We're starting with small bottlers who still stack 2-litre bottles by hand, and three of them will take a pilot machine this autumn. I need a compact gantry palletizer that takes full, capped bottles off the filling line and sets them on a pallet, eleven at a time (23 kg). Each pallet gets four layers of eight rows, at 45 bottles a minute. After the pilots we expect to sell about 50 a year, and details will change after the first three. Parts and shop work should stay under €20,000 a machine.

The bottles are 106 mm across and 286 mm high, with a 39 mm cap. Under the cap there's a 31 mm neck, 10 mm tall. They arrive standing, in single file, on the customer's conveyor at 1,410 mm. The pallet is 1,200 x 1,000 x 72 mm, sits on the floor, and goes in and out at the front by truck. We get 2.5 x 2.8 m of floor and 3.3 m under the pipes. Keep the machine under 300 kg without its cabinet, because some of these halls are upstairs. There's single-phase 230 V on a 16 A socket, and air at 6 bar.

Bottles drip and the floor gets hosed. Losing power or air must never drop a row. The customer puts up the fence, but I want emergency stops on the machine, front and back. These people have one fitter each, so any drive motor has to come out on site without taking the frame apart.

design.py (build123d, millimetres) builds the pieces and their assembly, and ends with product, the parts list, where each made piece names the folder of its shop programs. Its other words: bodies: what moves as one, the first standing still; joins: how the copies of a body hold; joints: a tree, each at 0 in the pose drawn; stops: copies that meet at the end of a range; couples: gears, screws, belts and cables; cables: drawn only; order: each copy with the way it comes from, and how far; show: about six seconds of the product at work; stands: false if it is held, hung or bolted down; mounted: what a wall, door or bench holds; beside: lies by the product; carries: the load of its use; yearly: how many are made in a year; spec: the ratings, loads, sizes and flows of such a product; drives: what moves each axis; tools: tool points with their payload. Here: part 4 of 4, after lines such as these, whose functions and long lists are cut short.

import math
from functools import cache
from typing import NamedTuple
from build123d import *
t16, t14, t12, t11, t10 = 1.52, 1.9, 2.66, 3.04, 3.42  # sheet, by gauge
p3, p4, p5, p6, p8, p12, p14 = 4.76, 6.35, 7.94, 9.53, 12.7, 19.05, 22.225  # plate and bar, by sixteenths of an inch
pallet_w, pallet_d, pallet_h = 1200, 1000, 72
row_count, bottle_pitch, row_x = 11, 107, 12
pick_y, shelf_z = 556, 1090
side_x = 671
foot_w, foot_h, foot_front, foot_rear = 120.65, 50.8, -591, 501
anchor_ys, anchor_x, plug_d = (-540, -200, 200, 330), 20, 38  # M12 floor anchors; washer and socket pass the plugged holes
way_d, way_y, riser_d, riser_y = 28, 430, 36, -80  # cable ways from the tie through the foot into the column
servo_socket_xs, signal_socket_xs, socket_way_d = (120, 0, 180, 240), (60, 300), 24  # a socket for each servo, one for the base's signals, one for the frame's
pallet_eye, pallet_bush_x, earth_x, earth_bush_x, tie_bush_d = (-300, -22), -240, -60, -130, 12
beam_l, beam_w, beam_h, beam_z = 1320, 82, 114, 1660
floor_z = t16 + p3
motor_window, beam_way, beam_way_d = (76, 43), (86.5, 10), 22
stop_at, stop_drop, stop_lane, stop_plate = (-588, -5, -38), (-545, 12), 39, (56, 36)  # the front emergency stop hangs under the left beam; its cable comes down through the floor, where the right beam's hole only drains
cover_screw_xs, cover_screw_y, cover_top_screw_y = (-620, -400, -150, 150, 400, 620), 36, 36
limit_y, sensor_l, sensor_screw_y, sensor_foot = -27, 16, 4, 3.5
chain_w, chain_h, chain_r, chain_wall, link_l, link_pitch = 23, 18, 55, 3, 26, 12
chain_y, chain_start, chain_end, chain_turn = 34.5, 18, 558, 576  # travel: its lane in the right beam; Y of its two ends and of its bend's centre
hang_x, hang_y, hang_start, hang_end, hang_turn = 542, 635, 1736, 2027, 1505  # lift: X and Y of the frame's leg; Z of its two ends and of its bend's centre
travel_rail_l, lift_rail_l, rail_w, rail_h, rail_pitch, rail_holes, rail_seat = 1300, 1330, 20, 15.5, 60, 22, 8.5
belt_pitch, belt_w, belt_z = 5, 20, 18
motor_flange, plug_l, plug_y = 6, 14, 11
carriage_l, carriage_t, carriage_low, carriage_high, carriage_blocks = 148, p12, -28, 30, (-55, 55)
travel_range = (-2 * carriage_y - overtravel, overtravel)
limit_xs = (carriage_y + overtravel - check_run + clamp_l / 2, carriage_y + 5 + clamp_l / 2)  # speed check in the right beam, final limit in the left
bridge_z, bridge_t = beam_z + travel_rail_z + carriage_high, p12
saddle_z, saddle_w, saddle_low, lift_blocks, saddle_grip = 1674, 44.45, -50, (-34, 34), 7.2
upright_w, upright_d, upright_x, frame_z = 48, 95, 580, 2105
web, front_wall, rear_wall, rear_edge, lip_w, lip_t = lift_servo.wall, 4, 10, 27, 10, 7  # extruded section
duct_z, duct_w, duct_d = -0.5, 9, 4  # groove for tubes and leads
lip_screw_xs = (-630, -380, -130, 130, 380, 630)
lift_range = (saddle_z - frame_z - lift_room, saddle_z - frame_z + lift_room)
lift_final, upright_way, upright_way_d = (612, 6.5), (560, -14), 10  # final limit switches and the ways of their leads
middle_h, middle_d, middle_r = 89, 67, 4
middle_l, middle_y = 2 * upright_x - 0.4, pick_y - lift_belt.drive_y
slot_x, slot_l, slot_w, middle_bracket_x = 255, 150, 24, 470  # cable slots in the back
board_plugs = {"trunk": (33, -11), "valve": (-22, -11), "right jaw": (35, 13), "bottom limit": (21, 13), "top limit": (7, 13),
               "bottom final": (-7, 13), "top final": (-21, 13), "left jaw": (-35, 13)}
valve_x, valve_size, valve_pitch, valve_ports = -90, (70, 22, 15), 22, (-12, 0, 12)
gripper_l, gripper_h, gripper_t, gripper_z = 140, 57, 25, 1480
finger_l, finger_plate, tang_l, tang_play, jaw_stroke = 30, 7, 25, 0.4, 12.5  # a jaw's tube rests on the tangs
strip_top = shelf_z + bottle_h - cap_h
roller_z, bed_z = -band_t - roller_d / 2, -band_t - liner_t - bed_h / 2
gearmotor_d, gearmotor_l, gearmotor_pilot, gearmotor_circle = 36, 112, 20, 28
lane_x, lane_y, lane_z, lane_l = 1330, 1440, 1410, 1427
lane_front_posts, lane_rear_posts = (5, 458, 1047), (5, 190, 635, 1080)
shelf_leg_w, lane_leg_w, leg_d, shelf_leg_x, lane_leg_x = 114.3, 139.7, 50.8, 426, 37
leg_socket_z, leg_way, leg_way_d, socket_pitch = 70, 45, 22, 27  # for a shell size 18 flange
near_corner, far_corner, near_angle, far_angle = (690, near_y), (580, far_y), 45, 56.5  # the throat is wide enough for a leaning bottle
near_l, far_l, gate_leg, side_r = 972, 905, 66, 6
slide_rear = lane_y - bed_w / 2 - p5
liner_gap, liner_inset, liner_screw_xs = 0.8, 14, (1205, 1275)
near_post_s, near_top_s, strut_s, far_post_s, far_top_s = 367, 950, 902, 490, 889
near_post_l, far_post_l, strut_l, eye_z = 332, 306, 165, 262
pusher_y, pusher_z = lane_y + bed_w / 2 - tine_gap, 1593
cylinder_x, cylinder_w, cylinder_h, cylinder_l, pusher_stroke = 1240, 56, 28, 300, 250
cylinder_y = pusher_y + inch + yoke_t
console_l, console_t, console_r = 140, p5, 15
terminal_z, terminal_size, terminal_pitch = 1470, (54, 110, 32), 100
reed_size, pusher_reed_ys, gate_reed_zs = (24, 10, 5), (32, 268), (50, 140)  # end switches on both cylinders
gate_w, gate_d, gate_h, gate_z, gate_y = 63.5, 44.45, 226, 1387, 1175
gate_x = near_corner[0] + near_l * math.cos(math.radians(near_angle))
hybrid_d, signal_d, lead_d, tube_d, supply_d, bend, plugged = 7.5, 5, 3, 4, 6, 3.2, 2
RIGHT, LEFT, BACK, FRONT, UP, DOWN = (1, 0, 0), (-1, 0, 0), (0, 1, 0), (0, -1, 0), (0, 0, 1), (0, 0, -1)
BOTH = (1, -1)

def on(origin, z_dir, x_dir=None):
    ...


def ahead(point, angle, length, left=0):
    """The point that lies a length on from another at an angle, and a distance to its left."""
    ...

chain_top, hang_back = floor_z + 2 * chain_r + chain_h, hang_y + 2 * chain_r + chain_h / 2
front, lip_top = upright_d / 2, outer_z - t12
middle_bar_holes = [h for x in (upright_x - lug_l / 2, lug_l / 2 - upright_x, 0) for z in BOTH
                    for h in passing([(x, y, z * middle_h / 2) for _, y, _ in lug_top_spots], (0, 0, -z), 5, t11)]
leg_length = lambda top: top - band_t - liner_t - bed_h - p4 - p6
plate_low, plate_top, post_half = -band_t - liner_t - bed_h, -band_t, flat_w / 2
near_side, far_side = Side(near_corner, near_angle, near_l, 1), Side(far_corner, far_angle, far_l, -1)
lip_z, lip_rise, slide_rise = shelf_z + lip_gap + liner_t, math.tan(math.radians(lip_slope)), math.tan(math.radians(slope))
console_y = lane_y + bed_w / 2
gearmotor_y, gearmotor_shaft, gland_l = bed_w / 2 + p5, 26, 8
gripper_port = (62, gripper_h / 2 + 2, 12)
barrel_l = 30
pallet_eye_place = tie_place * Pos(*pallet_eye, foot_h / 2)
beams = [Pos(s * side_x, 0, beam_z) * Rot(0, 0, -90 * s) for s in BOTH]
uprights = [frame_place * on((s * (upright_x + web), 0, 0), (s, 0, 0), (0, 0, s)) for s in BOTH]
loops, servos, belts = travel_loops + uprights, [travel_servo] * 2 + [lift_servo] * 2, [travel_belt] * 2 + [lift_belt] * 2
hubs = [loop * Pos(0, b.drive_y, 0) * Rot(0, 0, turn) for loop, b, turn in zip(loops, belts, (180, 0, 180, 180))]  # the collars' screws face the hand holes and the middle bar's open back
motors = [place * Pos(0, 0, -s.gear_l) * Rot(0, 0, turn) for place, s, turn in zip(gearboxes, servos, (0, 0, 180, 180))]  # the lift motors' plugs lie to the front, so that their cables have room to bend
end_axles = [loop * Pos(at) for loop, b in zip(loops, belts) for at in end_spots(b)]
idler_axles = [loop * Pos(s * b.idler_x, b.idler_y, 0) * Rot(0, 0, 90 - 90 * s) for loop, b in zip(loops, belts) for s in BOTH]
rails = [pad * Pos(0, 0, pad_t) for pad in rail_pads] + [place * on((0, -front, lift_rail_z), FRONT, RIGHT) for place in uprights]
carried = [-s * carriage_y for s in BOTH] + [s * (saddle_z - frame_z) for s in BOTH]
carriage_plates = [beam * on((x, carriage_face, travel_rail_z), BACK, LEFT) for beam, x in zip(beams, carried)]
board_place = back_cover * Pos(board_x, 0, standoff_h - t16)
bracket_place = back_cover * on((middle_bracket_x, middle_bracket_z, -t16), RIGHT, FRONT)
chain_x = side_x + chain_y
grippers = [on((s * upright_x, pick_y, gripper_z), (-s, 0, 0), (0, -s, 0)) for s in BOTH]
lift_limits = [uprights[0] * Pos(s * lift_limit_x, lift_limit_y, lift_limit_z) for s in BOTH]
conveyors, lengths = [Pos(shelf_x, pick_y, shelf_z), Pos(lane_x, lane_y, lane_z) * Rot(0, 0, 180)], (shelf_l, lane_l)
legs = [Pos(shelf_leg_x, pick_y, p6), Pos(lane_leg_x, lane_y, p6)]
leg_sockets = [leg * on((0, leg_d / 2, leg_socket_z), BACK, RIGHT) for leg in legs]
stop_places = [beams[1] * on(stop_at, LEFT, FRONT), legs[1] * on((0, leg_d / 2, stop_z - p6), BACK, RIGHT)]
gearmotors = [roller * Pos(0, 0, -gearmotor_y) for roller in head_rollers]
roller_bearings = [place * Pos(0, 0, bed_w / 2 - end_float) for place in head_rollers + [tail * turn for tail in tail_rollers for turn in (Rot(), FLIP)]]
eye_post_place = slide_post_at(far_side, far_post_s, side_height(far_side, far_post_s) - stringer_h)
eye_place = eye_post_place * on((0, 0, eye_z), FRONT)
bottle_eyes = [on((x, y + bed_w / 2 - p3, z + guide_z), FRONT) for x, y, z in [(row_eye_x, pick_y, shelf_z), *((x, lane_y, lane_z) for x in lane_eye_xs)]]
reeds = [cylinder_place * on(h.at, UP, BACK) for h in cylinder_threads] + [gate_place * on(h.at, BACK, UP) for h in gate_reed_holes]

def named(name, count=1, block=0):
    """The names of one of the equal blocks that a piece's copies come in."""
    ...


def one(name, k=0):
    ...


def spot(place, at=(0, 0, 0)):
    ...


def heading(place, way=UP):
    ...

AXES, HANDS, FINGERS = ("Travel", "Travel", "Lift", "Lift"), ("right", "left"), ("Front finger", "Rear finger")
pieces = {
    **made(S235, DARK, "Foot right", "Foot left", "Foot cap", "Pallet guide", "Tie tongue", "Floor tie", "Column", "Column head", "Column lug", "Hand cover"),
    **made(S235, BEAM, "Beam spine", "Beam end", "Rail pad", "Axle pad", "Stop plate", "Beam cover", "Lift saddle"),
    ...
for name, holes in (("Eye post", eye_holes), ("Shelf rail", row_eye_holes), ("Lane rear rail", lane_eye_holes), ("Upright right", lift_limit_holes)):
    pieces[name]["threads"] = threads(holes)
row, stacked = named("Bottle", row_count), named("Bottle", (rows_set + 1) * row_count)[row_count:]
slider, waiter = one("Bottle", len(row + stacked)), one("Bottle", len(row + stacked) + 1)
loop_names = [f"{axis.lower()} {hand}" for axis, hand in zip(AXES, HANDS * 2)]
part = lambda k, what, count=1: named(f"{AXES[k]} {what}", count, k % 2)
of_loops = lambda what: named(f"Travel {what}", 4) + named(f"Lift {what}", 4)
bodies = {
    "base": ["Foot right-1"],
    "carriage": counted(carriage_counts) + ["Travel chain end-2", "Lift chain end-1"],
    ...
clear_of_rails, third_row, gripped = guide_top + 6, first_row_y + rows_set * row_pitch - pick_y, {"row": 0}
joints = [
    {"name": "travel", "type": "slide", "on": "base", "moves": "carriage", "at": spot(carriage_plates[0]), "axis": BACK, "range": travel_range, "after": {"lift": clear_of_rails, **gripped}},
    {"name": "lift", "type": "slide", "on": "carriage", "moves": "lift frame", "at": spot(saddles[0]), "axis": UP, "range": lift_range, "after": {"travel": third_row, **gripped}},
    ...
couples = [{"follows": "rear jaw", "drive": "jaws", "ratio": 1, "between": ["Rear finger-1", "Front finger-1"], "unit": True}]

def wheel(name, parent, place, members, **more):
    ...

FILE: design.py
for k, loop in enumerate(loop_names):
    parent, belt, pulley = ("base", "lift frame")[k // 2], *part(k, "belt"), *part(k, "pulley")
    wheel(f"{loop} pulley", parent, hubs[k], [pulley, *part(k, "output shaft"), *part(k, "shaft washer"), *part(k, "shaft screw")])
    wheel(f"{loop} rotor", parent, motors[k], part(k, "rotor") + part(k, "sun shaft") + [one("Collar screw", k)])
    couples += [{"follows": f"{loop} pulley", "drive": AXES[k].lower(), "ratio": -BOTH[k % 2] * 360 / (belts[k].drive_teeth * belt_pitch), "between": [pulley, *part(k, "clamp plate")], "belt": belt},
                {"follows": f"{loop} rotor", "drive": f"{loop} pulley", "ratio": servos[k].ratio, "between": part(k, "sun shaft") + part(k, "output shaft"), "unit": True}]
    for j, rim, roller in zip((2 * k, 2 * k + 1), part(k, "end pulley", 2), part(k, "idler outer ring", 2)):
        end, idler = f"{loop} end pulley {j % 2 + 1}", f"{loop} idler {j % 2 + 1}"
        wheel(end, parent, end_axles[j] * Pos(0, 0, belt_z), [rim, one("Pulley bearing outer ring", j), one("Pulley bore circlip", j)])
        wheel(idler, parent, idler_axles[j] * Pos(0, 0, belt_z), [roller])
        couples += [{"follows": end, "drive": f"{loop} pulley", "between": [rim, pulley], "belt": belt},
                    {"follows": idler, "drive": f"{loop} pulley", "between": [roller, pulley], "belt": belt, "crossed": True}]
for k, name in enumerate(("shelf", "lane")):
    wheel(f"{name} belt", "base", conveyors[k] * on((0, 0, roller_z), FRONT),
          [one(c, k) for c in ("Head roller", "Belt gearmotor shaft", "Roller set screw", "Roller bearing inner ring", "Hub bearing inner ring")], after=gripped)
    wheel(f"{name} tail", "base", conveyors[k] * on((lengths[k], 0, roller_z), FRONT), [one("Tail roller", k), *named("Roller bearing inner ring", 2, k + 1)])
    couples.append({"follows": f"{name} tail", "drive": f"{name} belt", "between": [one("Tail roller", k), one("Head roller", k)], "belt": f"{name.title()} belt-1"})


def joined(how, piece, others):
    return [[piece, other, how] for other in others]


def paired(how, a, b, count):
    return [[one(a, k), one(b, k), how] for k in range(count)]


posts = named("Post", 3 + len(lane_front_posts + lane_rear_posts))
front_posts, rear_posts = posts[2:2 + len(lane_front_posts)], posts[2 + len(lane_front_posts):-1]
# MIG welds on the side frames and beams, TIG welds on stainless.
joins = [
    *[j for k, hand in enumerate(HANDS) for j in joined("weld", f"Foot {hand}-1", [*named("Foot cap", 2, k), *named("Pallet guide", 4)[k::2], one("Tie tongue", k), one("Column", k)])
      + joined("weld", one("Column head", k), [one("Column", k), *named("Column lug", 2, k)])
      + joined("weld", one("Beam spine", k), [one("Rail pad", k), *named("Beam end", 2, k), *named("Axle pad", 2, k)])
      + joined("snap", f"Foot {hand}-1", [*named("Hole plug", len(anchor_ys), k), one("Foot bush", k)])],
    *paired("snap", "Beam spine", "Beam bush", 2), *joined("snap", "Floor tie-1", named("Tie bush", 2)), *joined("snap", "Upright right-1", named("Upright bush", 2)),
    ["Beam spine-2", "Beam bush-3", "snap"], ["Beam spine-2", "Stop plate-1", "weld"], ["Stop plate-1", "Stop bush-1", "snap"], ["Lane leg-1", "Stop bush-2", "snap"],
    ["Shelf leg-1", "Leg bush-1", "snap"], ["Lane leg-1", "Leg bush-2", "snap"],
    *[j for k in (0, 1) for hanger in named("Jaw hanger", 2, k) for j in joined("weld", hanger, [one("Jaw bar", k), one("Jaw strip", k)])],
    *[j for k, name in enumerate(("Shelf", "Lane")) for j in joined("weld", f"{name} leg-1", [one("Leg sole", k), one("Leg head", k)]) + [[one("Leg head", k), f"{name} bed-1", "weld"]]],
    *joined("weld", "Shelf bed-1", named("Post", 2) + named("Splice post", 2)), *paired("weld", "Post", "Shelf rail", 2),
    *joined("weld", "Lane bed-1", front_posts + rear_posts + ["Pusher console-1"]),
    *joined("weld", "Lane front rail-1", front_posts), *joined("weld", "Lane rear rail-1", rear_posts + ["Pusher console-1"]),
    *joined("weld", "Slide-1", ["Near stringer-1", "Far stringer-1", "Cleat-1"]),
    *joined("weld", "Near post-1", ["Near stringer-1", "Near rail-1", "Near top rail-1"]), *joined("weld", posts[-1], ["Near stringer-1", "Near rail-1"]),
    *joined("weld", "Rail strut-1", ["Near rail-1", "Near top rail-1"]),
    *[j for post in ("Eye post-1", "Far post-1") for j in joined("weld", post, ["Far stringer-1", "Far rail-1", "Far top rail-1"])],
    *paired("press", "Pulley axle", "Pulley bearing inner ring", 8), *paired("snap", "Pulley axle", "Pulley axle circlip", 8), *paired("snap", "Eccentric axle", "Idler circlip", 8),
    *[j for k, rim in enumerate(of_loops("end pulley")) for j in ([rim, one("Pulley bearing outer ring", k), "press"], [rim, one("Pulley bore circlip", k), "snap"])],
    *[[one("Eccentric axle", k), ring, "press"] for k, ring in enumerate(of_loops("idler inner ring"))],
    *paired("clamp", "Travel sun shaft", "Travel rotor", 2), *paired("clamp", "Lift sun shaft", "Lift rotor", 2),
    *paired("press", "Head roller", "Hub bearing inner ring", 2),
    *[[roller, one("Roller bearing inner ring", k), "press"] for k, roller in enumerate(named("Head roller", 2) + ["Tail roller-1"] * 2 + ["Tail roller-2"] * 2)],
    *joined("press", "Middle cover-1", named("Standoff", 4) + named("Bracket stud", 2)), *joined("snap", "Middle cover-1", named("Slot grommet", 2)),
    *[[bottle, "Pallet-1", "rests"] for bottle in stacked],
]


# ---------------------------------------------------------------- order of assembly
def put(names, way=None, travel=60, **more):
    return {"put": [names] if isinstance(names, str) else list(names), **({"from": list(way), "travel": travel} if way else {}), **more}


def group(name, *steps):
    return {"group": name, "steps": list(steps)}


def servo_steps(k):
    up, down = heading(loops[k]), heading(loops[k], DOWN)
    return [put(part(k, "gearbox") + part(k, "output shaft") + part(k, "sun shaft"), down), put(part(k, "gearbox screw", 4), up),
            put(part(k, "motor") + part(k, "rotor"), down), put(part(k, "motor screw", 4), down, 190), put(one("Collar screw", k), heading(hubs[k], BACK)),
            put(part(k, "pulley"), up), put(part(k, "shaft washer"), up), put(part(k, "shaft screw"), up)]


def wheel_groups(k):
    up = heading(loops[k])
    return [g for j in (2 * k, 2 * k + 1) for g in (
        group(f"pulley {j + 1}", put(of_loops("end pulley")[j]), put([one("Pulley bearing outer ring", j), one("Pulley bearing inner ring", j)], up), put(one("Pulley bore circlip", j), up),
              put(one("Pulley axle", j), heading(loops[k], DOWN)), put(one("Pulley axle circlip", j), up)),
        group(f"idler {j + 1}", put(one("Eccentric axle", j)), put([of_loops("idler inner ring")[j], of_loops("idler outer ring")[j]], up), put(one("Idler circlip", j), up)))]


def wheels(k, kind):
    return [f"@{kind} {2 * k + 1}", f"@{kind} {2 * k + 2}"]


def rail_steps(k):
    way, blocks = heading(rails[k]), named("Guide block", 2, k)
    along = Vector(heading(rails[k], RIGHT))
    offsets = [carried[k] + offset for offset in (carriage_blocks, lift_blocks)[k // 2]]
    aside = {name: [round(v, 3) for v in along * (round(x / rail_pitch) * rail_pitch - x)] for name, x in zip(blocks, offsets)}
    return [put(part(k, "rail") + blocks, way, 90), put(part(k, "rail screw", rail_holes), way, 90, aside=aside)]


def side_frame_steps(k):
    hand, out, inward = HANDS[k], (BOTH[k], 0, 0), (-BOTH[k], 0, 0)
    return [group(f"beam {hand}", put(one("Beam spine", k)), put(one("Rail pad", k), out, 90), put(named("Axle pad", 2, k), out, 90),
                  put(one("Beam end", 2 * k), heading(beams[k], RIGHT)), put(one("Beam end", 2 * k + 1), heading(beams[k], LEFT)), *[put("Stop plate-1", DOWN)] * k),
            group(f"side frame {hand}", put(f"Foot {hand}-1"), put(one("Foot cap", 2 * k), FRONT), put(one("Foot cap", 2 * k + 1), BACK), put([one("Tie tongue", k), *named("Pallet guide", 4)[k::2]], inward),
                  put(one("Column", k), UP), put(one("Column head", k), UP), put(named("Column lug", 2, k), UP), put(one("Foot bush", k), inward), put(named("Levelling screw", 4, k), UP))]


def travel_steps(k):
    """The belt is laid over its pulleys and into the open clamp; the toothed plate then closes the clamp."""
    out = (BOTH[k], 0, 0)
    plate_way = [heading(beams[k], move) for move in ((0, 20, 0), (120 * BOTH[k], 0, 0), (0, 0, 30), (0, 90, 0))]
    chain_ends = [put("Travel chain end-1", out), put(named("Floor link screw", 2), DOWN), put("Carriage bracket-1", out), put(named("Bracket screw", 2), out),
                  put("Travel chain end-2", out), put(named("Link screw", 2), UP)]
    return [group(f"travel drive {k + 1}", put(one("Drive plate", k)), *servo_steps(k)), *wheel_groups(k),
            group(f"carriage {k + 1}", put(one("Carriage plate", k)), put(one("Travel buffer", 2 * k), heading(carriage_plates[k], RIGHT)), put(one("Travel buffer", 2 * k + 1), heading(carriage_plates[k], LEFT)),
                  put(part(k, "clamp"), heading(beams[k], FRONT)), put(named("Arm screw", 3, k), out)),
            put(f"@beam {HANDS[k]}", UP), put(named("Beam screw", 2, k), UP, 130), put(f"@travel drive {k + 1}", UP, 320), put(named("Drive plate screw", 4, k), UP, 130),
            put(wheels(k, "idler"), UP, 120), put(named("Idler axle screw", 2, k), UP, 120), put(wheels(k, "pulley"), out, 90), put(named("Pulley axle screw", 2, k), UP, 120),
            put([one("Beam bush", k), *["Beam bush-3"] * k], UP, 120), put(named("Travel limit switch", 2, k), out, 90), put(named("Limit switch screw", 2, k), UP, 120),
            *rail_steps(k), put(f"@carriage {k + 1}", out, 90), put(named("Block screw", 4, k), out),
            put(part(k, "belt"), in_place="wound"), put(part(k, "clamp plate"), path=plate_way), put(named("Clamp screw", 4, k), out, 90), *chain_ends * (k == 0),
            put(one("Beam cover", k), out), put(named("Beam cover screw", len(cover_screw_xs), k), DOWN), put(named("Beam top screw", 2, k), UP),
            put(one("Hand cover", k), LEFT), put(named("Hand cover screw", 4, k), LEFT)]


def upright_groups(k):
    """The clamp is closed on its belt at the bench, and both go in with the end pulleys."""
    j, out, inward = k + 2, (BOTH[k], 0, 0), (-BOTH[k], 0, 0)
    switches = [put(named("Lift final switch", 2), out), put(named("Limit switch screw", 2, 2), out), put(named("Lift limit switch", 2) + named("Upright bush", 2), inward), put(named("Sensor nut", 2), inward)]
    chain_end = [put("Saddle bracket-1", BACK), put(named("Bracket screw", 2, 1), BACK, 120), put("Lift chain end-1", LEFT), put(named("Link screw", 2, 1), BACK)]
    return [*wheel_groups(j),
            group(f"lift belt {k + 1}", put(wheels(j, "pulley")), put(part(j, "belt"), in_place="wound"), put(part(j, "clamp"), BACK),
                  put(part(j, "clamp plate"), path=[[0, -10, 0], [60 * BOTH[k], 0, 0]]), put(named("Clamp screw", 4, j), FRONT, 90)),
            group(f"upright {HANDS[k]}", put(f"Upright {HANDS[k]}-1"), *servo_steps(j), put(named("Bar lug", 2, k), inward, 280), put(named("Lug screw", 4, k), out), *switches * (k == 0),
                  put(wheels(j, "idler"), path=[[0, 7, 0], [90 * BOTH[k], 0, 0]]), put(named("Idler axle screw", 2, j), out), *rail_steps(j),
                  put(f"@lift belt {k + 1}", out), put(named("Pulley axle screw", 2, j), out),
                  put(one("Lift saddle", k), BACK), put(named("Block screw", 4, j) + named("Finger screw", 2, k), BACK), put([one("Buffer lug", k), one("Lift stop", k)], inward),
                  put(named("Buffer lug screw", 2, k) + named("Lift stop screw", 2, k), inward), put(one("Lift buffer", 2 * k), UP), put(one("Lift buffer", 2 * k + 1), DOWN), *chain_end * (k == 0),
                  put(one("Upright cover", k), out), put(named("Upright cover screw", len(lip_screw_xs), k), out),
                  put(one("Top cap", k), UP), put(named("Top cap screw", 3, k), UP), put(one("Bottom cap", k), DOWN), put(named("Bottom cap screw", 3, k), DOWN))]


def conveyor_steps(k):
    """Wear strip, rollers, their plates and the belt, on the welded bed; the belt is drawn through the bed and laced.
    The bearings are pressed onto the bare rollers, by their inner rings and up to the shoulders, with the roller's other end on the anvil.
    The head roller then slides onto the gearmotor's shaft, and its set screw is tightened with a 0.3 feeler on the heads of the gearmotor's screws."""
    name, tails = ("Shelf", "Lane")[k], named("Tail plate", 2, k)
    sides = [heading(conveyors[k], way) for way in (BACK, FRONT)]
    rings = lambda kind, j: [one(f"{kind} bearing outer ring", j), one(f"{kind} bearing inner ring", j)]
    return [group(f"{name} head roller", put(one("Head roller", k)), put(rings("Hub", k), BACK), put(rings("Roller", k), FRONT)),
            group(f"{name} tail roller", put(one("Tail roller", k)), *[put(rings("Roller", j), heading(roller_bearings[j])) for j in (2 * k + 2, 2 * k + 3)]),
            group(f"{name} drive", put(one("Motor plate", k)), put([one("Belt gearmotor", k), one("Belt gearmotor shaft", k)], BACK), put(named("Gearmotor screw", 4, k), FRONT),
                  put(f"@{name} head roller", FRONT), put(one("Roller set screw", k), UP)),
            put(named("Levelling screw", 4, k + 2), UP), put(f"{name} wear strip-1", heading(conveyors[k], LEFT), lengths[k]), put(named("Wear strip screw", 2, k), UP, 200),
            put(f"@{name} drive", BACK, 160), put(one("End stop", k), UP), *[put("Stop shim-1", FRONT)] * k, put(one("Head plate", k), FRONT),
            put(tails[0], sides[0]), put(f"@{name} tail roller", sides[1], 160), put(tails[1], sides[1]),
            *[put(named("Bed screw", 4, 2 * k + s) + named("End stop screw", 2, 2 * k + s), sides[s]) for s in (0, 1)],
            put(f"{name} belt-1", in_place="threaded"), put([one("Leg socket", k), one("Leg bush", k)], BACK), put(named("Leg socket screw", 4, k), BACK)]


near_out, far_out = ([*ahead((0, 0), side.angle, 0, -side.inward), 0] for side in (near_side, far_side))
order = [
    *side_frame_steps(0), *side_frame_steps(1),
    put("@side frame right"), put("Floor tie-1", LEFT, 140), put("@side frame left", LEFT, 140), put(named("Tie bolt", 4), BACK), put(named("Hole plug", 2 * len(anchor_ys)), UP),
    put(named("Servo socket", 4) + named("Signal socket", 2) + ["Tie bush-2"], BACK), put(named("Socket screw", 24), BACK), put("Earth lug-1", BACK), put("Earth screw-1", BACK),
    put(["Pallet sensor-1", "Tie bush-1"], UP), put("Pallet sensor screw-1", UP),
    *travel_steps(0), *travel_steps(1),
    put("Stop bush-1", FRONT), put("Emergency stop-1", FRONT), put(named("Stop station screw", 2), FRONT),
    *upright_groups(0), *upright_groups(1),
    group("back cover", put("Middle cover-1"), put(named("Standoff", 4), BACK), put(named("Bracket stud", 2), FRONT), put(named("Slot grommet", 2), BACK), put("Junction board-1", FRONT), put(named("Board screw", 4), FRONT),
          put("Jaw valve-1", FRONT), put(named("Valve screw", 2), BACK), put("Cable bracket-1", BACK), put(named("Bracket nut", 2), BACK)),
    *[group(f"jaw {k + 1}", put(one("Jaw bar", k)), put(named("Jaw hanger", 2, k), DOWN), put(one("Jaw strip", k), DOWN)) for k in (0, 1)],
    group("gripper", put(["Gripper body-1", "Front finger-1", "Rear finger-1"]), put(["@jaw 1", "@jaw 2"], LEFT), put(["Gripper body-2", "Front finger-2", "Rear finger-2"], LEFT), put(named("Jaw screw", 4), UP)),
    group("lift frame", put("@upright right"), put("Middle bar-1", FRONT, 100), put("@upright left", LEFT, 280), put(named("Bar lug", 2, 2), BACK, 80),
          *[put([one("Middle bar screw", j) for j, h in enumerate(middle_bar_holes) if h.way == way], [-v for v in way]) for way in (UP, DOWN)],
          put("Top bar-1", FRONT), put(named("Top bar screw", 4), UP), put("@back cover", BACK, 100), put(named("Back cover screw", 6), BACK),
          put("Frame bracket-1", DOWN), put(named("Frame bracket screw", 2), DOWN), put("Lift chain end-2", BACK), put(named("Link screw", 2, 2), FRONT, 130),
          put("@gripper", DOWN, 100), put(named("Gripper screw", 4), LEFT), put(named("Gripper screw", 4, 1), RIGHT)),
    put("@lift frame", BACK, 250), put(named("Bridge", 2), path=[[0, 0, 15], [0, 200, 0]]), put(named("Bridge screw", 6) + named("Saddle screw", 8), UP),
    group("shelf", put("Shelf bed-1"), put("Leg head-1", DOWN), put("Shelf leg-1", DOWN), put("Leg sole-1", DOWN), put(["Post-1", "Splice post-1"], BACK), put(["Post-2", "Splice post-2"], FRONT),
          put(named("Shelf rail", 2), UP), *conveyor_steps(0), put("Bottle eye-1", BACK), put("Sensor nut-4", BACK)),
    put("@shelf", BACK, 250), put(row, RIGHT, 1300),
    group("lane", put("Lane bed-1"), put("Leg head-2", DOWN), put("Lane leg-1", DOWN), put("Leg sole-2", DOWN), put(front_posts, FRONT), put(rear_posts, BACK),
          put(["Lane front rail-1", "Lane rear rail-1"], UP), put("Pusher console-1", BACK), *conveyor_steps(1),
          put(["Bottle eye-2", "Bottle eye-3", "Stop bush-2"], BACK), put(["Sensor nut-5", "Sensor nut-6", "Emergency stop-2"], BACK), put(named("Stop station screw", 2, 1), BACK),
          put("Valve terminal-1", BACK), put(named("Terminal screw", 2), BACK), put(["Pusher cylinder-1", "Pusher rods-1"], UP), put(named("Cylinder screw", 4), UP),
          put(named("Cylinder switch", 2), UP), put(named("Cylinder switch screw", 2), UP),
          put("Pusher bar-1", FRONT), put(named("Pusher screw", 3), FRONT), put(named("Pusher tine", 2), FRONT), put(named("Tine screw", 4), FRONT)),
    group("slide", put("Slide-1"), put("Near stringer-1", DOWN), put("Far stringer-1", DOWN), put("Cleat-1", BACK), put(["Near post-1", posts[-1]], near_out), put(["Eye post-1", "Far post-1"], far_out),
          put(["Near rail-1", "Far rail-1"], UP, 300), put(["Near top rail-1", "Far top rail-1"], UP), put("Rail strut-1", near_out), put("Counting eye-1", far_out), put("Sensor nut-3", far_out),
          put("Slide liner-1", path=[[0, 0, 20], [*ahead((0, 0), (near_angle + far_angle) / 2, 1200), 1200 * slide_rise]]),
          put(named("Liner screw", len(liner_screw_xs)), UP),
          put(["Gate cylinder-1", "Gate shaft-1"], RIGHT), put(named("Gate screw", 4), LEFT, 30), put("Gate arm-1", BACK), put("Gate set screw-1", DOWN, 30),
          put(named("Cylinder switch", 2, 1), BACK), put(named("Cylinder switch screw", 2, 1), BACK)),
    put("@slide", path=[[0, 0, 45], [300, 0, 0]]), put(named("Splice screw", 4), BACK), put(named("Splice screw", 4, 1), FRONT), put("@lane", BACK, 200), put(named("Cleat screw", 3), FRONT, 30),
    put("Pallet-1", FRONT, 1100), put(stacked, UP, 300), put([slider, waiter], UP, 400),
]

# ---------------------------------------------------------------- cables and air tubes
SERVO, SIGNAL, AIR, EARTH = "#4a4a4a plastic", "#303030 plastic", "#2f6fd0 plastic", "#7fb030 plastic"


def cable(d, finish, *runs):
    """A cable along runs of (body, corners). A corner is (x, y, z), bent to a little over three diameters, or (x, y, z, radius)."""
    corners = [(body, Vector(x, y, z), radius[0] if radius else bend * d) for body, line in runs for x, y, z, *radius in line]
    ways = [(b[1] - a[1]).normalized() for a, b in zip(corners, corners[1:])]
    through = [(corners[0][0], corners[0][1] - ways[0] * plugged, ways[0])]
    for (body, at, radius), before, after in zip(corners[1:], ways, ways[1:]):
        lead = radius * math.tan(math.radians(before.get_angle(after)) / 2)
        ends = [(body, at - before * lead, before), (body, at + after * lead, after)] if lead > 0.5 else [(body, at, before)]
        through += [end for end in ends if (end[1] - through[-1][1]).length > 0.1]
    through.append((corners[-1][0], corners[-1][1] + ways[-1] * plugged, ways[-1]))
    return {"d": d, "finish": finish, "through": [[body, [round(v, 2) for v in at], [round(v, 4) for v in way]] for body, at, way in through]}


def beside(middle, x, z):
    """The line of one cable of a loom, which starts so far from the loom's middle."""
    middle = [Vector(corner) for corner in middle]
    ways = [(b - a).normalized() for a, b in zip(middle, middle[1:])]
    line = [middle[0] + (x, 0, z)]
    for at, before, after in zip(middle[1:], ways, ways[1:] + ways[-1:]):
        line.append(line[-1] + before * ((at - line[-1]).dot(before + after) / before.dot(before + after)))
    return line


def trunk(x, s, top):
    """From a socket through tie and foot, up the column."""
    z = foot_h / 2
    return [(x, foot_rear, z), (x, way_y, z), (s * (side_x + 10), way_y, z), (s * side_x, s * riser_y, z - 8), (s * side_x, s * riser_y, top)]


column_top, beam_floor, middle_shelf, upper_level = beam_z - 400, beam_z + floor_z, spot(bracket_place)[2], frame_z + 7.5
groove_y, cover_y, plug_h = pick_y + front - duct_d / 2, middle_y + middle_d / 2, 8.6
plug = lambda name, y=None: tuple(v if y is None or k != 1 else y for k, v in enumerate(spot(board_place, (*board_plugs[name], plug_h))))
port = lambda k, y=cover_y - t16 - valve_size[2] - 6: (valve_x + valve_ports[k], y, frame_z)
motor_plug = lambda k, off=0: spot(motors[k], (0, plug_y, -servos[k].motor_l - plug_l - off))
through_floor = lambda k, x, y, top: [spot(beams[k], (beam_way[0] + x, beam_way[1] + y, z)) for z in (-60, floor_z + top)]

# The loom's middle: round the travel chain, back over the bridge, and round the lift chain.
low_run, high_run, over_z = beam_floor + chain_h / 2, beam_z + chain_top - chain_h / 2, bridge_z + bridge_t + 7.5
over_x, over_front, over_rear, hang_rear = 648, 466, 682, hang_y + 2 * chain_r
travel_bend = [(chain_x, chain_turn + chain_r, z) for z in (low_run, high_run)]
lift_bend = [(hang_x, y, hang_turn - chain_r) for y in (hang_rear, hang_y)]
loom = [(chain_x, chain_start - link_l - 12, low_run), *travel_bend, (chain_x, chain_end - link_l - 8, high_run), (chain_x, chain_end - link_l - 28, over_z), (chain_x, over_front, over_z),
        (over_x, over_front, over_z), (over_x, over_rear, over_z), (hang_x, over_rear, over_z), (hang_x, hang_rear, over_z), *lift_bend, (hang_x, hang_y, middle_shelf)]
bent = lambda corners, radius: [(*corner, radius) for corner in corners]


def to_frame(d, finish, socket_x, start, window, seat, lane, *end):
    """Up the right column and through both energy chains to the middle bar; seat is its place in the chains."""
    line, radius, level, near = beside(loom, *seat), chain_r - seat[1], middle_shelf + d / 2, cover_y + 1 + lane
    arch = 28 + seat[1]
    return cable(d, finish,
                 ("base", [*beside(trunk(socket_x, 1, column_top), *start), *through_floor(0, *window, arch), (line[0].X, line[0].Y - 32, beam_floor + arch), line[0], *bent(line[1:3], radius)]),
                 ("carriage", line[3:-3]),
                 ("lift frame", [*bent(line[-3:-1], radius), (line[-1].X, line[-1].Y, level), (middle_bracket_x + 35 - lane / 2, near, level), *[(c[0], near, level) if len(c) == 1 else c for c in end]]))


def travel_lead(k, s, start):
    on_floor = [spot(beams[k], (x, limit_y, floor_z + 2)) for x in (beam_way[0] + s * 4.5, s * (limit_xs[k] - sensor_l / 2))]
    return cable(lead_d, SIGNAL, ("base", beside(trunk(signal_socket_xs[0], BOTH[k], column_top), BOTH[k] * start[0], start[1]) + through_floor(k, s * 4.5, -6, 12) + on_floor))


def down_upright(s, x, z, low):
    """Behind the middle bar to an upright, and down the groove in its back."""
    out = groove_y + 4.6
    return [(s * x, out, z), (s * x, out, z - 30), (s * x, groove_y, z - 60), (s * x, groove_y, low + 20), (s * x, out, low)]


def jaw_tube(s, k, slot, inside):
    at = spot(grippers[0], (-gripper_port[0], *gripper_port[1:]))
    return cable(tube_d, AIR, ("lift frame", [port(k), port(k, inside), (s * slot, inside, upper_level), (s * slot, groove_y + 4.6, upper_level), *down_upright(s, upright_x + 5.3, upper_level, at[2] + 52),
                                              (s * (upright_x - 5), groove_y + 4.6, at[2] + 36), (s * at[0], at[1], at[2] + 18), (s * at[0], *at[1:])]))


def jaw_lead(s, name, slot, inside):
    top = gripper_z + gripper_h / 2
    return cable(lead_d, SIGNAL, ("lift frame", [plug(name), plug(name, inside), (s * slot, inside, upper_level), (s * slot, groove_y + 9, upper_level), *down_upright(s, upright_x + 10.2, upper_level + 4.5, top + 28),
                                                 (s * (upright_x - 6), groove_y + 4.6, top + 13), (s * (upright_x - 6), groove_y + 4.6, top)]))


def to_upright(name, slot, inside, lane, z):
    """From the board out of the back cover, and along the right upright's inner face."""
    wall = (upright_x - 2, cover_y + lane)
    return [plug(name), plug(name, inside), (slot, inside, upper_level), (slot, wall[1], upper_level), (*wall, upper_level), (*wall, z)]

def limit_lead(k, *way):
    x, y, z = spot(lift_limits[k], (0, 0, -barrel_l))
    return cable(lead_d, SIGNAL, ("lift frame", [*to_upright(*way, z - 60 * BOTH[k]), (x - 10, y, z - 25 * BOTH[k]), (x - 10, y, z), (x, y, z)]))


def final_lead(k, *way):
    (x, y), end, head_y = upright_way, lift_final[0] - sensor_l / 2, lift_final[1] + limit_y
    line = [(x - 120, y, -web - 2), (x - 60, y, -web - 2), (x - 25, y, -web - 14), (x, y, -web - 14), (x, y, 15), (x + 18, y, 15), (end - 8, head_y, 4), (end, head_y, 4)]
    return cable(lead_d, SIGNAL, ("lift frame", to_upright(*way, frame_z + BOTH[k] * (x - 170)) + [spot(uprights[0], (BOTH[k] * u, v, w)) for u, v, w in line]))


def up_leg(k, x, z, behind):
    """From the leg's socket up its inside, and out to the back of the bed."""
    (leg_x, y, _), top = spot(legs[k]), (shelf_z, lane_z)[k]
    low, high, back = p6 + leg_socket_z, p6 + leg_length(top) - leg_way, y + gearmotor_y + behind
    return beside([(leg_x, y + leg_d / 2, low), (leg_x, y - 6, low), (leg_x, y - 6, high), (leg_x, back, high), (leg_x, back, top + bed_z)], x, z)


def belt_lead(k, x, z, behind):
    line, (end_x, end_y, end_z) = up_leg(k, x, z, behind), spot(gearmotors[k], (0, 0, -gearmotor_l - gland_l))
    return cable(signal_d, SIGNAL, ("base", [*line, (end_x + BOTH[k] * 62, line[-1].Y, line[-1].Z), (end_x + BOTH[k] * 36, end_y + 18, end_z), (end_x, end_y + 18, end_z), (end_x, end_y, end_z)]))


terminal_low, terminal_y, under_lane = terminal_z - terminal_pitch / 2 + 6, console_y + console_t, lane_z + plate_low - 4


def to_terminal(d, finish, x, z, behind, port_x):
    line = up_leg(1, x, z, behind)
    return cable(d, finish, ("base", [*line, (cylinder_x + port_x, line[-1].Y, line[-1].Z), (cylinder_x + port_x, line[-1].Y, terminal_low)]))


def pusher_tube(y, z):
    out, side = cylinder_x + cylinder_w / 2 + 28, terminal_y + 20
    return cable(tube_d, AIR, ("base", [(cylinder_x + terminal_size[0] / 2, side, z), (out + terminal_z + 10 - z, side, z), (out, cylinder_y + y, pusher_z), (cylinder_x + cylinder_w / 2, cylinder_y + y, pusher_z)]))


def gate_tube(port_x, x):
    start, back, z = (cylinder_x + port_x, terminal_y + 28), gate_y + gate_d, gate_z + 15
    return cable(tube_d, AIR, ("base", [(*start, terminal_low), (*start, under_lane), (start[0], slide_rear - 20, under_lane), (gate_x + x, back + 50, under_lane), (gate_x + x, back + 22, z), (gate_x + x, back, z)]))


eye_out, input_y = barrel_l + 12, terminal_y + terminal_size[2] + 14
beside_slide = lambda s, z: (*ahead(far_corner, far_angle, s, p5 + 3), z)
behind_eye = lambda eye, length: [spot(eye, (0, 0, -z)) for z in (barrel_l, length)]


def to_input(column, level, *line):
    """A sensor's lead, to its socket in the terminal's back."""
    x, z = cylinder_x + column * terminal_size[0] / 3, terminal_z + level
    return cable(lead_d, SIGNAL, ("base", [*line, (x, input_y, z), (x, terminal_y + terminal_size[2], z)]))


def pusher_lead(k):
    start, (x, y, z) = (spot(reeds[k], (0, aside, reed_size[2] / 2)) for aside in (reed_size[1] / 2, 36 + 4 * k))
    return to_input(-1, 10 - 20 * k, start, (x, y, z), *[(x, input_y + 20, z)] * k, (x, input_y, terminal_z + 30 - 20 * k))


def gate_lead(k):
    start, (x, y, z) = (spot(reeds[k + 2], (0, aside, reed_size[2] / 2)) for aside in (reed_size[1] / 2, 20 + 4 * k))
    lane = cylinder_x + 28 + 4 * k
    return to_input(1, 20 * k - 30, start, (x, y, z), (x, y, under_lane), (x, y + 55, under_lane), (lane, slide_rear - 15, under_lane), (lane, input_y, under_lane))


# Supplies, all fused in the cabinet, which also holds the lift's braking resistor:
#   230 V drive outputs, 3 A peak to each travel servo and 8 A peak to each lift servo; 24 V 2 A for brakes; 24 V 1 A for sensors and valves;
#   24 V 8 A for the belts; air at 6 bar; protective earth to each servo, and from the first signal socket to the frame's own screw.
# The gantry must run inside a fence, which is no part of it. Its door, the buttons on left beam and lane leg, and one on the cabinet outside go to the safety relay in two channels.
# On a stop the drives brake along their ramps; then the relay removes their torque and the 24 V of brakes, belts and valves.
#   The dump valve vents the infeed and both 5/3 valves centre, so pusher and gate halt without force and can be moved by hand. The jaws' springs keep them shut.
# Each servo: its own drive, socket and hybrid cable, with 4 x 0.75 mm2 for power and earth, a pair for the brake and a pair for the encoder.
# Each end of travel and lift has two inductive switches, which sense the steel clamp plate across a gap; the controller slows the axes by their absolute encoders.
#   Speed check, 100 before the buffers: an axis that passes at over 550 mm/s is stopped within 70, with 20 ms to react.
#   Final limit, 4 to 5 beyond the working points: it trips the safety relay. The buffers follow at 9 to 15 beyond them, and a pair takes 42 J against 25 J at full speed.
# First signal socket, 11 contacts: front stop button (4), travel switches (4), pallet sensor, 24 V and 0 V.
# Second signal socket, 9 contacts and air: a ten-core cable to the junction board, for jaw valve, jaw switches (2), lift switches (4), 24 V and 0 V.
# Shelf's socket, 5 contacts: belt motor from its speed controller (2), row eye (3).
# Lane's socket, 11 contacts and air: belt motor (2), stop button (4), valve terminal by IO-Link with its own supply for the valves (5).
#   The terminal's inputs take the end switches of pusher (2) and gate (2), the lane's eyes (2) and the counting eye.
# Cables in the chains are of drag-chain grade; the servo cables lie on the outside of the bends, at 7.6 diameters.
cables = [
    cable(chain_h, "black plastic", ("base", [(chain_x, chain_start + plugged, low_run), *bent(travel_bend, chain_r)]), ("carriage", [(chain_x, chain_end + plugged, high_run)])),
    cable(chain_h, "black plastic", ("carriage", [(hang_x, hang_rear, hang_start - plugged)]), ("lift frame", [*bent(lift_bend, chain_r), (hang_x, hang_y, hang_end - plugged)])),
    *[cable(hybrid_d, SERVO, ("base", beside(trunk(servo_socket_xs[k], s, column_top), -4.2 * s, -6) + [motor_plug(k, 70), motor_plug(k)])) for k, s in enumerate(BOTH)],
    to_frame(hybrid_d, SERVO, servo_socket_xs[2], (4.2, -6), (-5.4, 1.5), (-4.2, -2.1), 3.9, (265,), motor_plug(2, 79), motor_plug(2)),
    to_frame(signal_d, SIGNAL, signal_socket_xs[1], (0, 0.5), (0, -2.5), (-2.5, 4.6), 10.4, (220,), (220, cover_y - 40, middle_shelf + 2.5), plug("trunk", cover_y - 40), plug("trunk")),
    to_frame(tube_d, AIR, signal_socket_xs[1], (6.5, 1), (0, 6.5), (2.5, 4.6), 15.1, (-197,), (-197, cover_y - 40, frame_z), port(0, cover_y - 40), port(0)),
    to_frame(hybrid_d, SERVO, servo_socket_xs[3], (2.5, 7.5), (5.4, 1.5), (4.2, -2.1), 21.1, (-215,), motor_plug(3, 50), motor_plug(3)),
    *[travel_lead(k, s, start) for k in (0, 1) for s, start in ((1, (-8, 1)), (-1, (-7.5, 7)))],
    cable(signal_d, SIGNAL, ("base", beside(trunk(signal_socket_xs[0], -1, column_top), -4, -7) + through_floor(1, 0, 5, 12)
                             + [spot(beams[1], at) for at in ((beam_way[0] - 14, stop_lane, floor_z + 12), (0, stop_lane, floor_z + 3), (-480, stop_lane, floor_z + 3),
                                                              (stop_drop[0] + 4, stop_drop[1] + 5, floor_z + 12), (stop_at[0] + 28, *stop_at[1:]))]
                             + [spot(stop_places[0], (0, 0, 2))])),
    cable(lead_d, SIGNAL, ("base", [spot(pallet_eye_place, (sensor_l / 2, limit_y, 4)), spot(pallet_eye_place, (25, limit_y, 4)), (pallet_bush_x, way_y, foot_h + 16), (pallet_bush_x, way_y, foot_h / 2 + 8),
                                    (signal_socket_xs[0], way_y + 30, foot_h / 2 + 8), (signal_socket_xs[0], foot_rear, foot_h / 2 + 8)])),
    cable(tube_d, EARTH, ("base", [(x, foot_rear + y, foot_h / 2) for x, y in ((signal_socket_xs[0], 0), (signal_socket_xs[0], -30), (earth_bush_x, -30), (earth_bush_x, 16),
                                                                                (earth_bush_x + 22, 16), (earth_x - 26, 2.5), (earth_x - 16, 2.5))])),
    jaw_tube(1, 2, 245, cover_y - 37), jaw_tube(-1, 1, 305, cover_y - 50), jaw_lead(1, "right jaw", 235, cover_y - 30), jaw_lead(-1, "left jaw", 290, cover_y - 42),
    limit_lead(1, "bottom limit", 280, cover_y - 45, 13.5), limit_lead(0, "top limit", 290, cover_y - 49, 10),
    final_lead(1, "bottom final", 300, cover_y - 53, 6.5), final_lead(0, "top final", 310, cover_y - 57, 3),
    cable(lead_d, SIGNAL, ("lift frame", [plug("valve"), plug("valve", cover_y - 35), (-30, cover_y - 35, frame_z - 8), (-30, cover_y - 9, frame_z), (valve_x + valve_size[0] / 2, cover_y - 9, frame_z)])),
    belt_lead(0, 0, 0, 4), belt_lead(1, 0, -5.5, 11.5), to_terminal(signal_d, SIGNAL, -4.5, 1.5, 9, -16), to_terminal(supply_d, AIR, 3.5, 3, 14, -4),
    cable(lead_d, SIGNAL, ("base", up_leg(0, 5.5, 0, 4) + behind_eye(bottle_eyes[0], eye_out)[::-1])),
    cable(signal_d, SIGNAL, ("base", [spot(leg_sockets[1], (-2, -7.5, z)) for z in (0, -22)] + [spot(stop_places[1], (0, 0, z)) for z in (-22, 2)])),
    pusher_tube(12, terminal_z + 10), pusher_tube(cylinder_l - 8, terminal_z + 2), gate_tube(5, 14), gate_tube(17, 40),
    pusher_lead(0), pusher_lead(1), gate_lead(0), gate_lead(1), *[to_input(s, 30, *behind_eye(eye, 2 * barrel_l)) for s, eye in zip((-1, 1), bottle_eyes[1:])],
    to_input(-1, -30, *behind_eye(eye_place, eye_out), *[spot(eye_post_place, (0, y, z)) for y, z in ((eye_out, eye_z - 25), (p5 + 3, eye_z - 80), (p5 + 3, 15))],
             beside_slide(far_top_s - 60, under_lane - 10), beside_slide(far_l + 20, under_lane), (cylinder_x - 24, lane_y, under_lane), (cylinder_x - 24, input_y, under_lane)),
]

product = {
    "name": "Cartesian bottle palletizing gantry",
    "yearly": 50,
    "pieces": pieces, "bodies": bodies, "joins": joins, "joints": joints, "couples": couples, "cables": cables, "order": order,
    "stops": [{"joint": "travel", "at": travel_range[0], "between": ["Travel buffer-2", "Beam end-1"]}, {"joint": "travel", "at": travel_range[1], "between": ["Travel buffer-1", "Beam end-2"]},
              {"joint": "lift", "at": lift_range[0], "between": ["Lift stop-1", "Lift buffer-1"]}, {"joint": "lift", "at": lift_range[1], "between": ["Bottom cap-1", "Lift buffer-2"]}],
    # Travel, lift and jaws have a drive on each side; one is named, and the forces are those of the pair
    # The servos run in gantry mode at 1.5 m/s2. The lift's peak is what twelve belt teeth on each pulley bear; each of its two brakes alone holds 784 N.
    "drives": [{"joint": "travel", "by": ["Travel motor-1", "Travel rotor-1"], "rated": 350, "peak": 620, "speed": 800},
               {"joint": "lift", "by": ["Lift motor-1", "Lift rotor-1"], "rated": 940, "peak": 1480, "speed": 800, "brake": True},
               {"joint": "jaws", "by": ["Gripper body-1", "Front finger-1"], "rated": 180, "peak": 180, "speed": 50},
               {"joint": "pusher", "by": ["Pusher cylinder-1", "Pusher rods-1"], "rated": 200, "peak": 240, "speed": 300},
               {"joint": "gate", "by": ["Gate cylinder-1", "Gate shaft-1"], "rated": 1.8, "peak": 1.8, "speed": 180},
               *[{"joint": f"{name} belt", "by": [one("Belt gearmotor", k), one("Belt gearmotor shaft", k)], "rated": 1.5, "peak": 3, "speed": 2400} for k, name in enumerate(("shelf", "lane"))]],
    "tools": [{"on": "Jaw strip-1", "at": [row_x, pick_y, strip_top], "payload_kg": 23}],
    # The pusher takes two bottles over the crest (0.83 s) and comes back unthrottled (0.4 s); the lane belt then brings two more (0.43 s).
    # After five pairs the belt brings only one, so that a twelfth never leaves the lane: 9.8 s a row, six rows a minute.
    # The pusher starts only when the gate's switch says open and the lane's eyes see its bottles; belt and gate move only when the pusher's switch says back.
    # The gate bars the slide while a row is lifted out. The jaws pick only when eleven are counted and the row eye sees the last one standing.
    "show": [{"move": {"lift": clear_of_rails, "gate": 90}, "seconds": 0.6},
             {"move": {"travel": third_row, "sliding bottle": 250, "lane belt": 1200}, "seconds": 1.4},
             {"move": {"lift": pallet_h - shelf_z, "gate": 0, "shelf belt": 1700}, "seconds": 1.8},
             {"move": {"jaws": jaw_stroke}, "seconds": 0.4},
             {"move": {"lift": pallet_h - shelf_z + 400, "row": 400, "pusher": pusher_stroke, "waiting bottle": pusher_stroke}, "seconds": 1.1},
             {"move": {"pusher": 0}, "seconds": 0.9}],
    "carries": [{"on": ["Jaw strip-1", "Jaw strip-2"], "newtons": 226}, {"on": ["Shelf wear strip-1"], "newtons": 226}, {"on": ["Lane wear strip-1"], "newtons": 270}],
    # Eight M12 and eight M10 anchors hold it to the floor and are left out; the pallet stands on the floor between the feet
    "stands": False, "mounted": ["Foot right-1", "Foot left-1", "Leg sole-1", "Leg sole-2"], "beside": ["Pallet-1"],
    "spec": {"grams": 225000, "volts": 230, "watts": 1300},
}
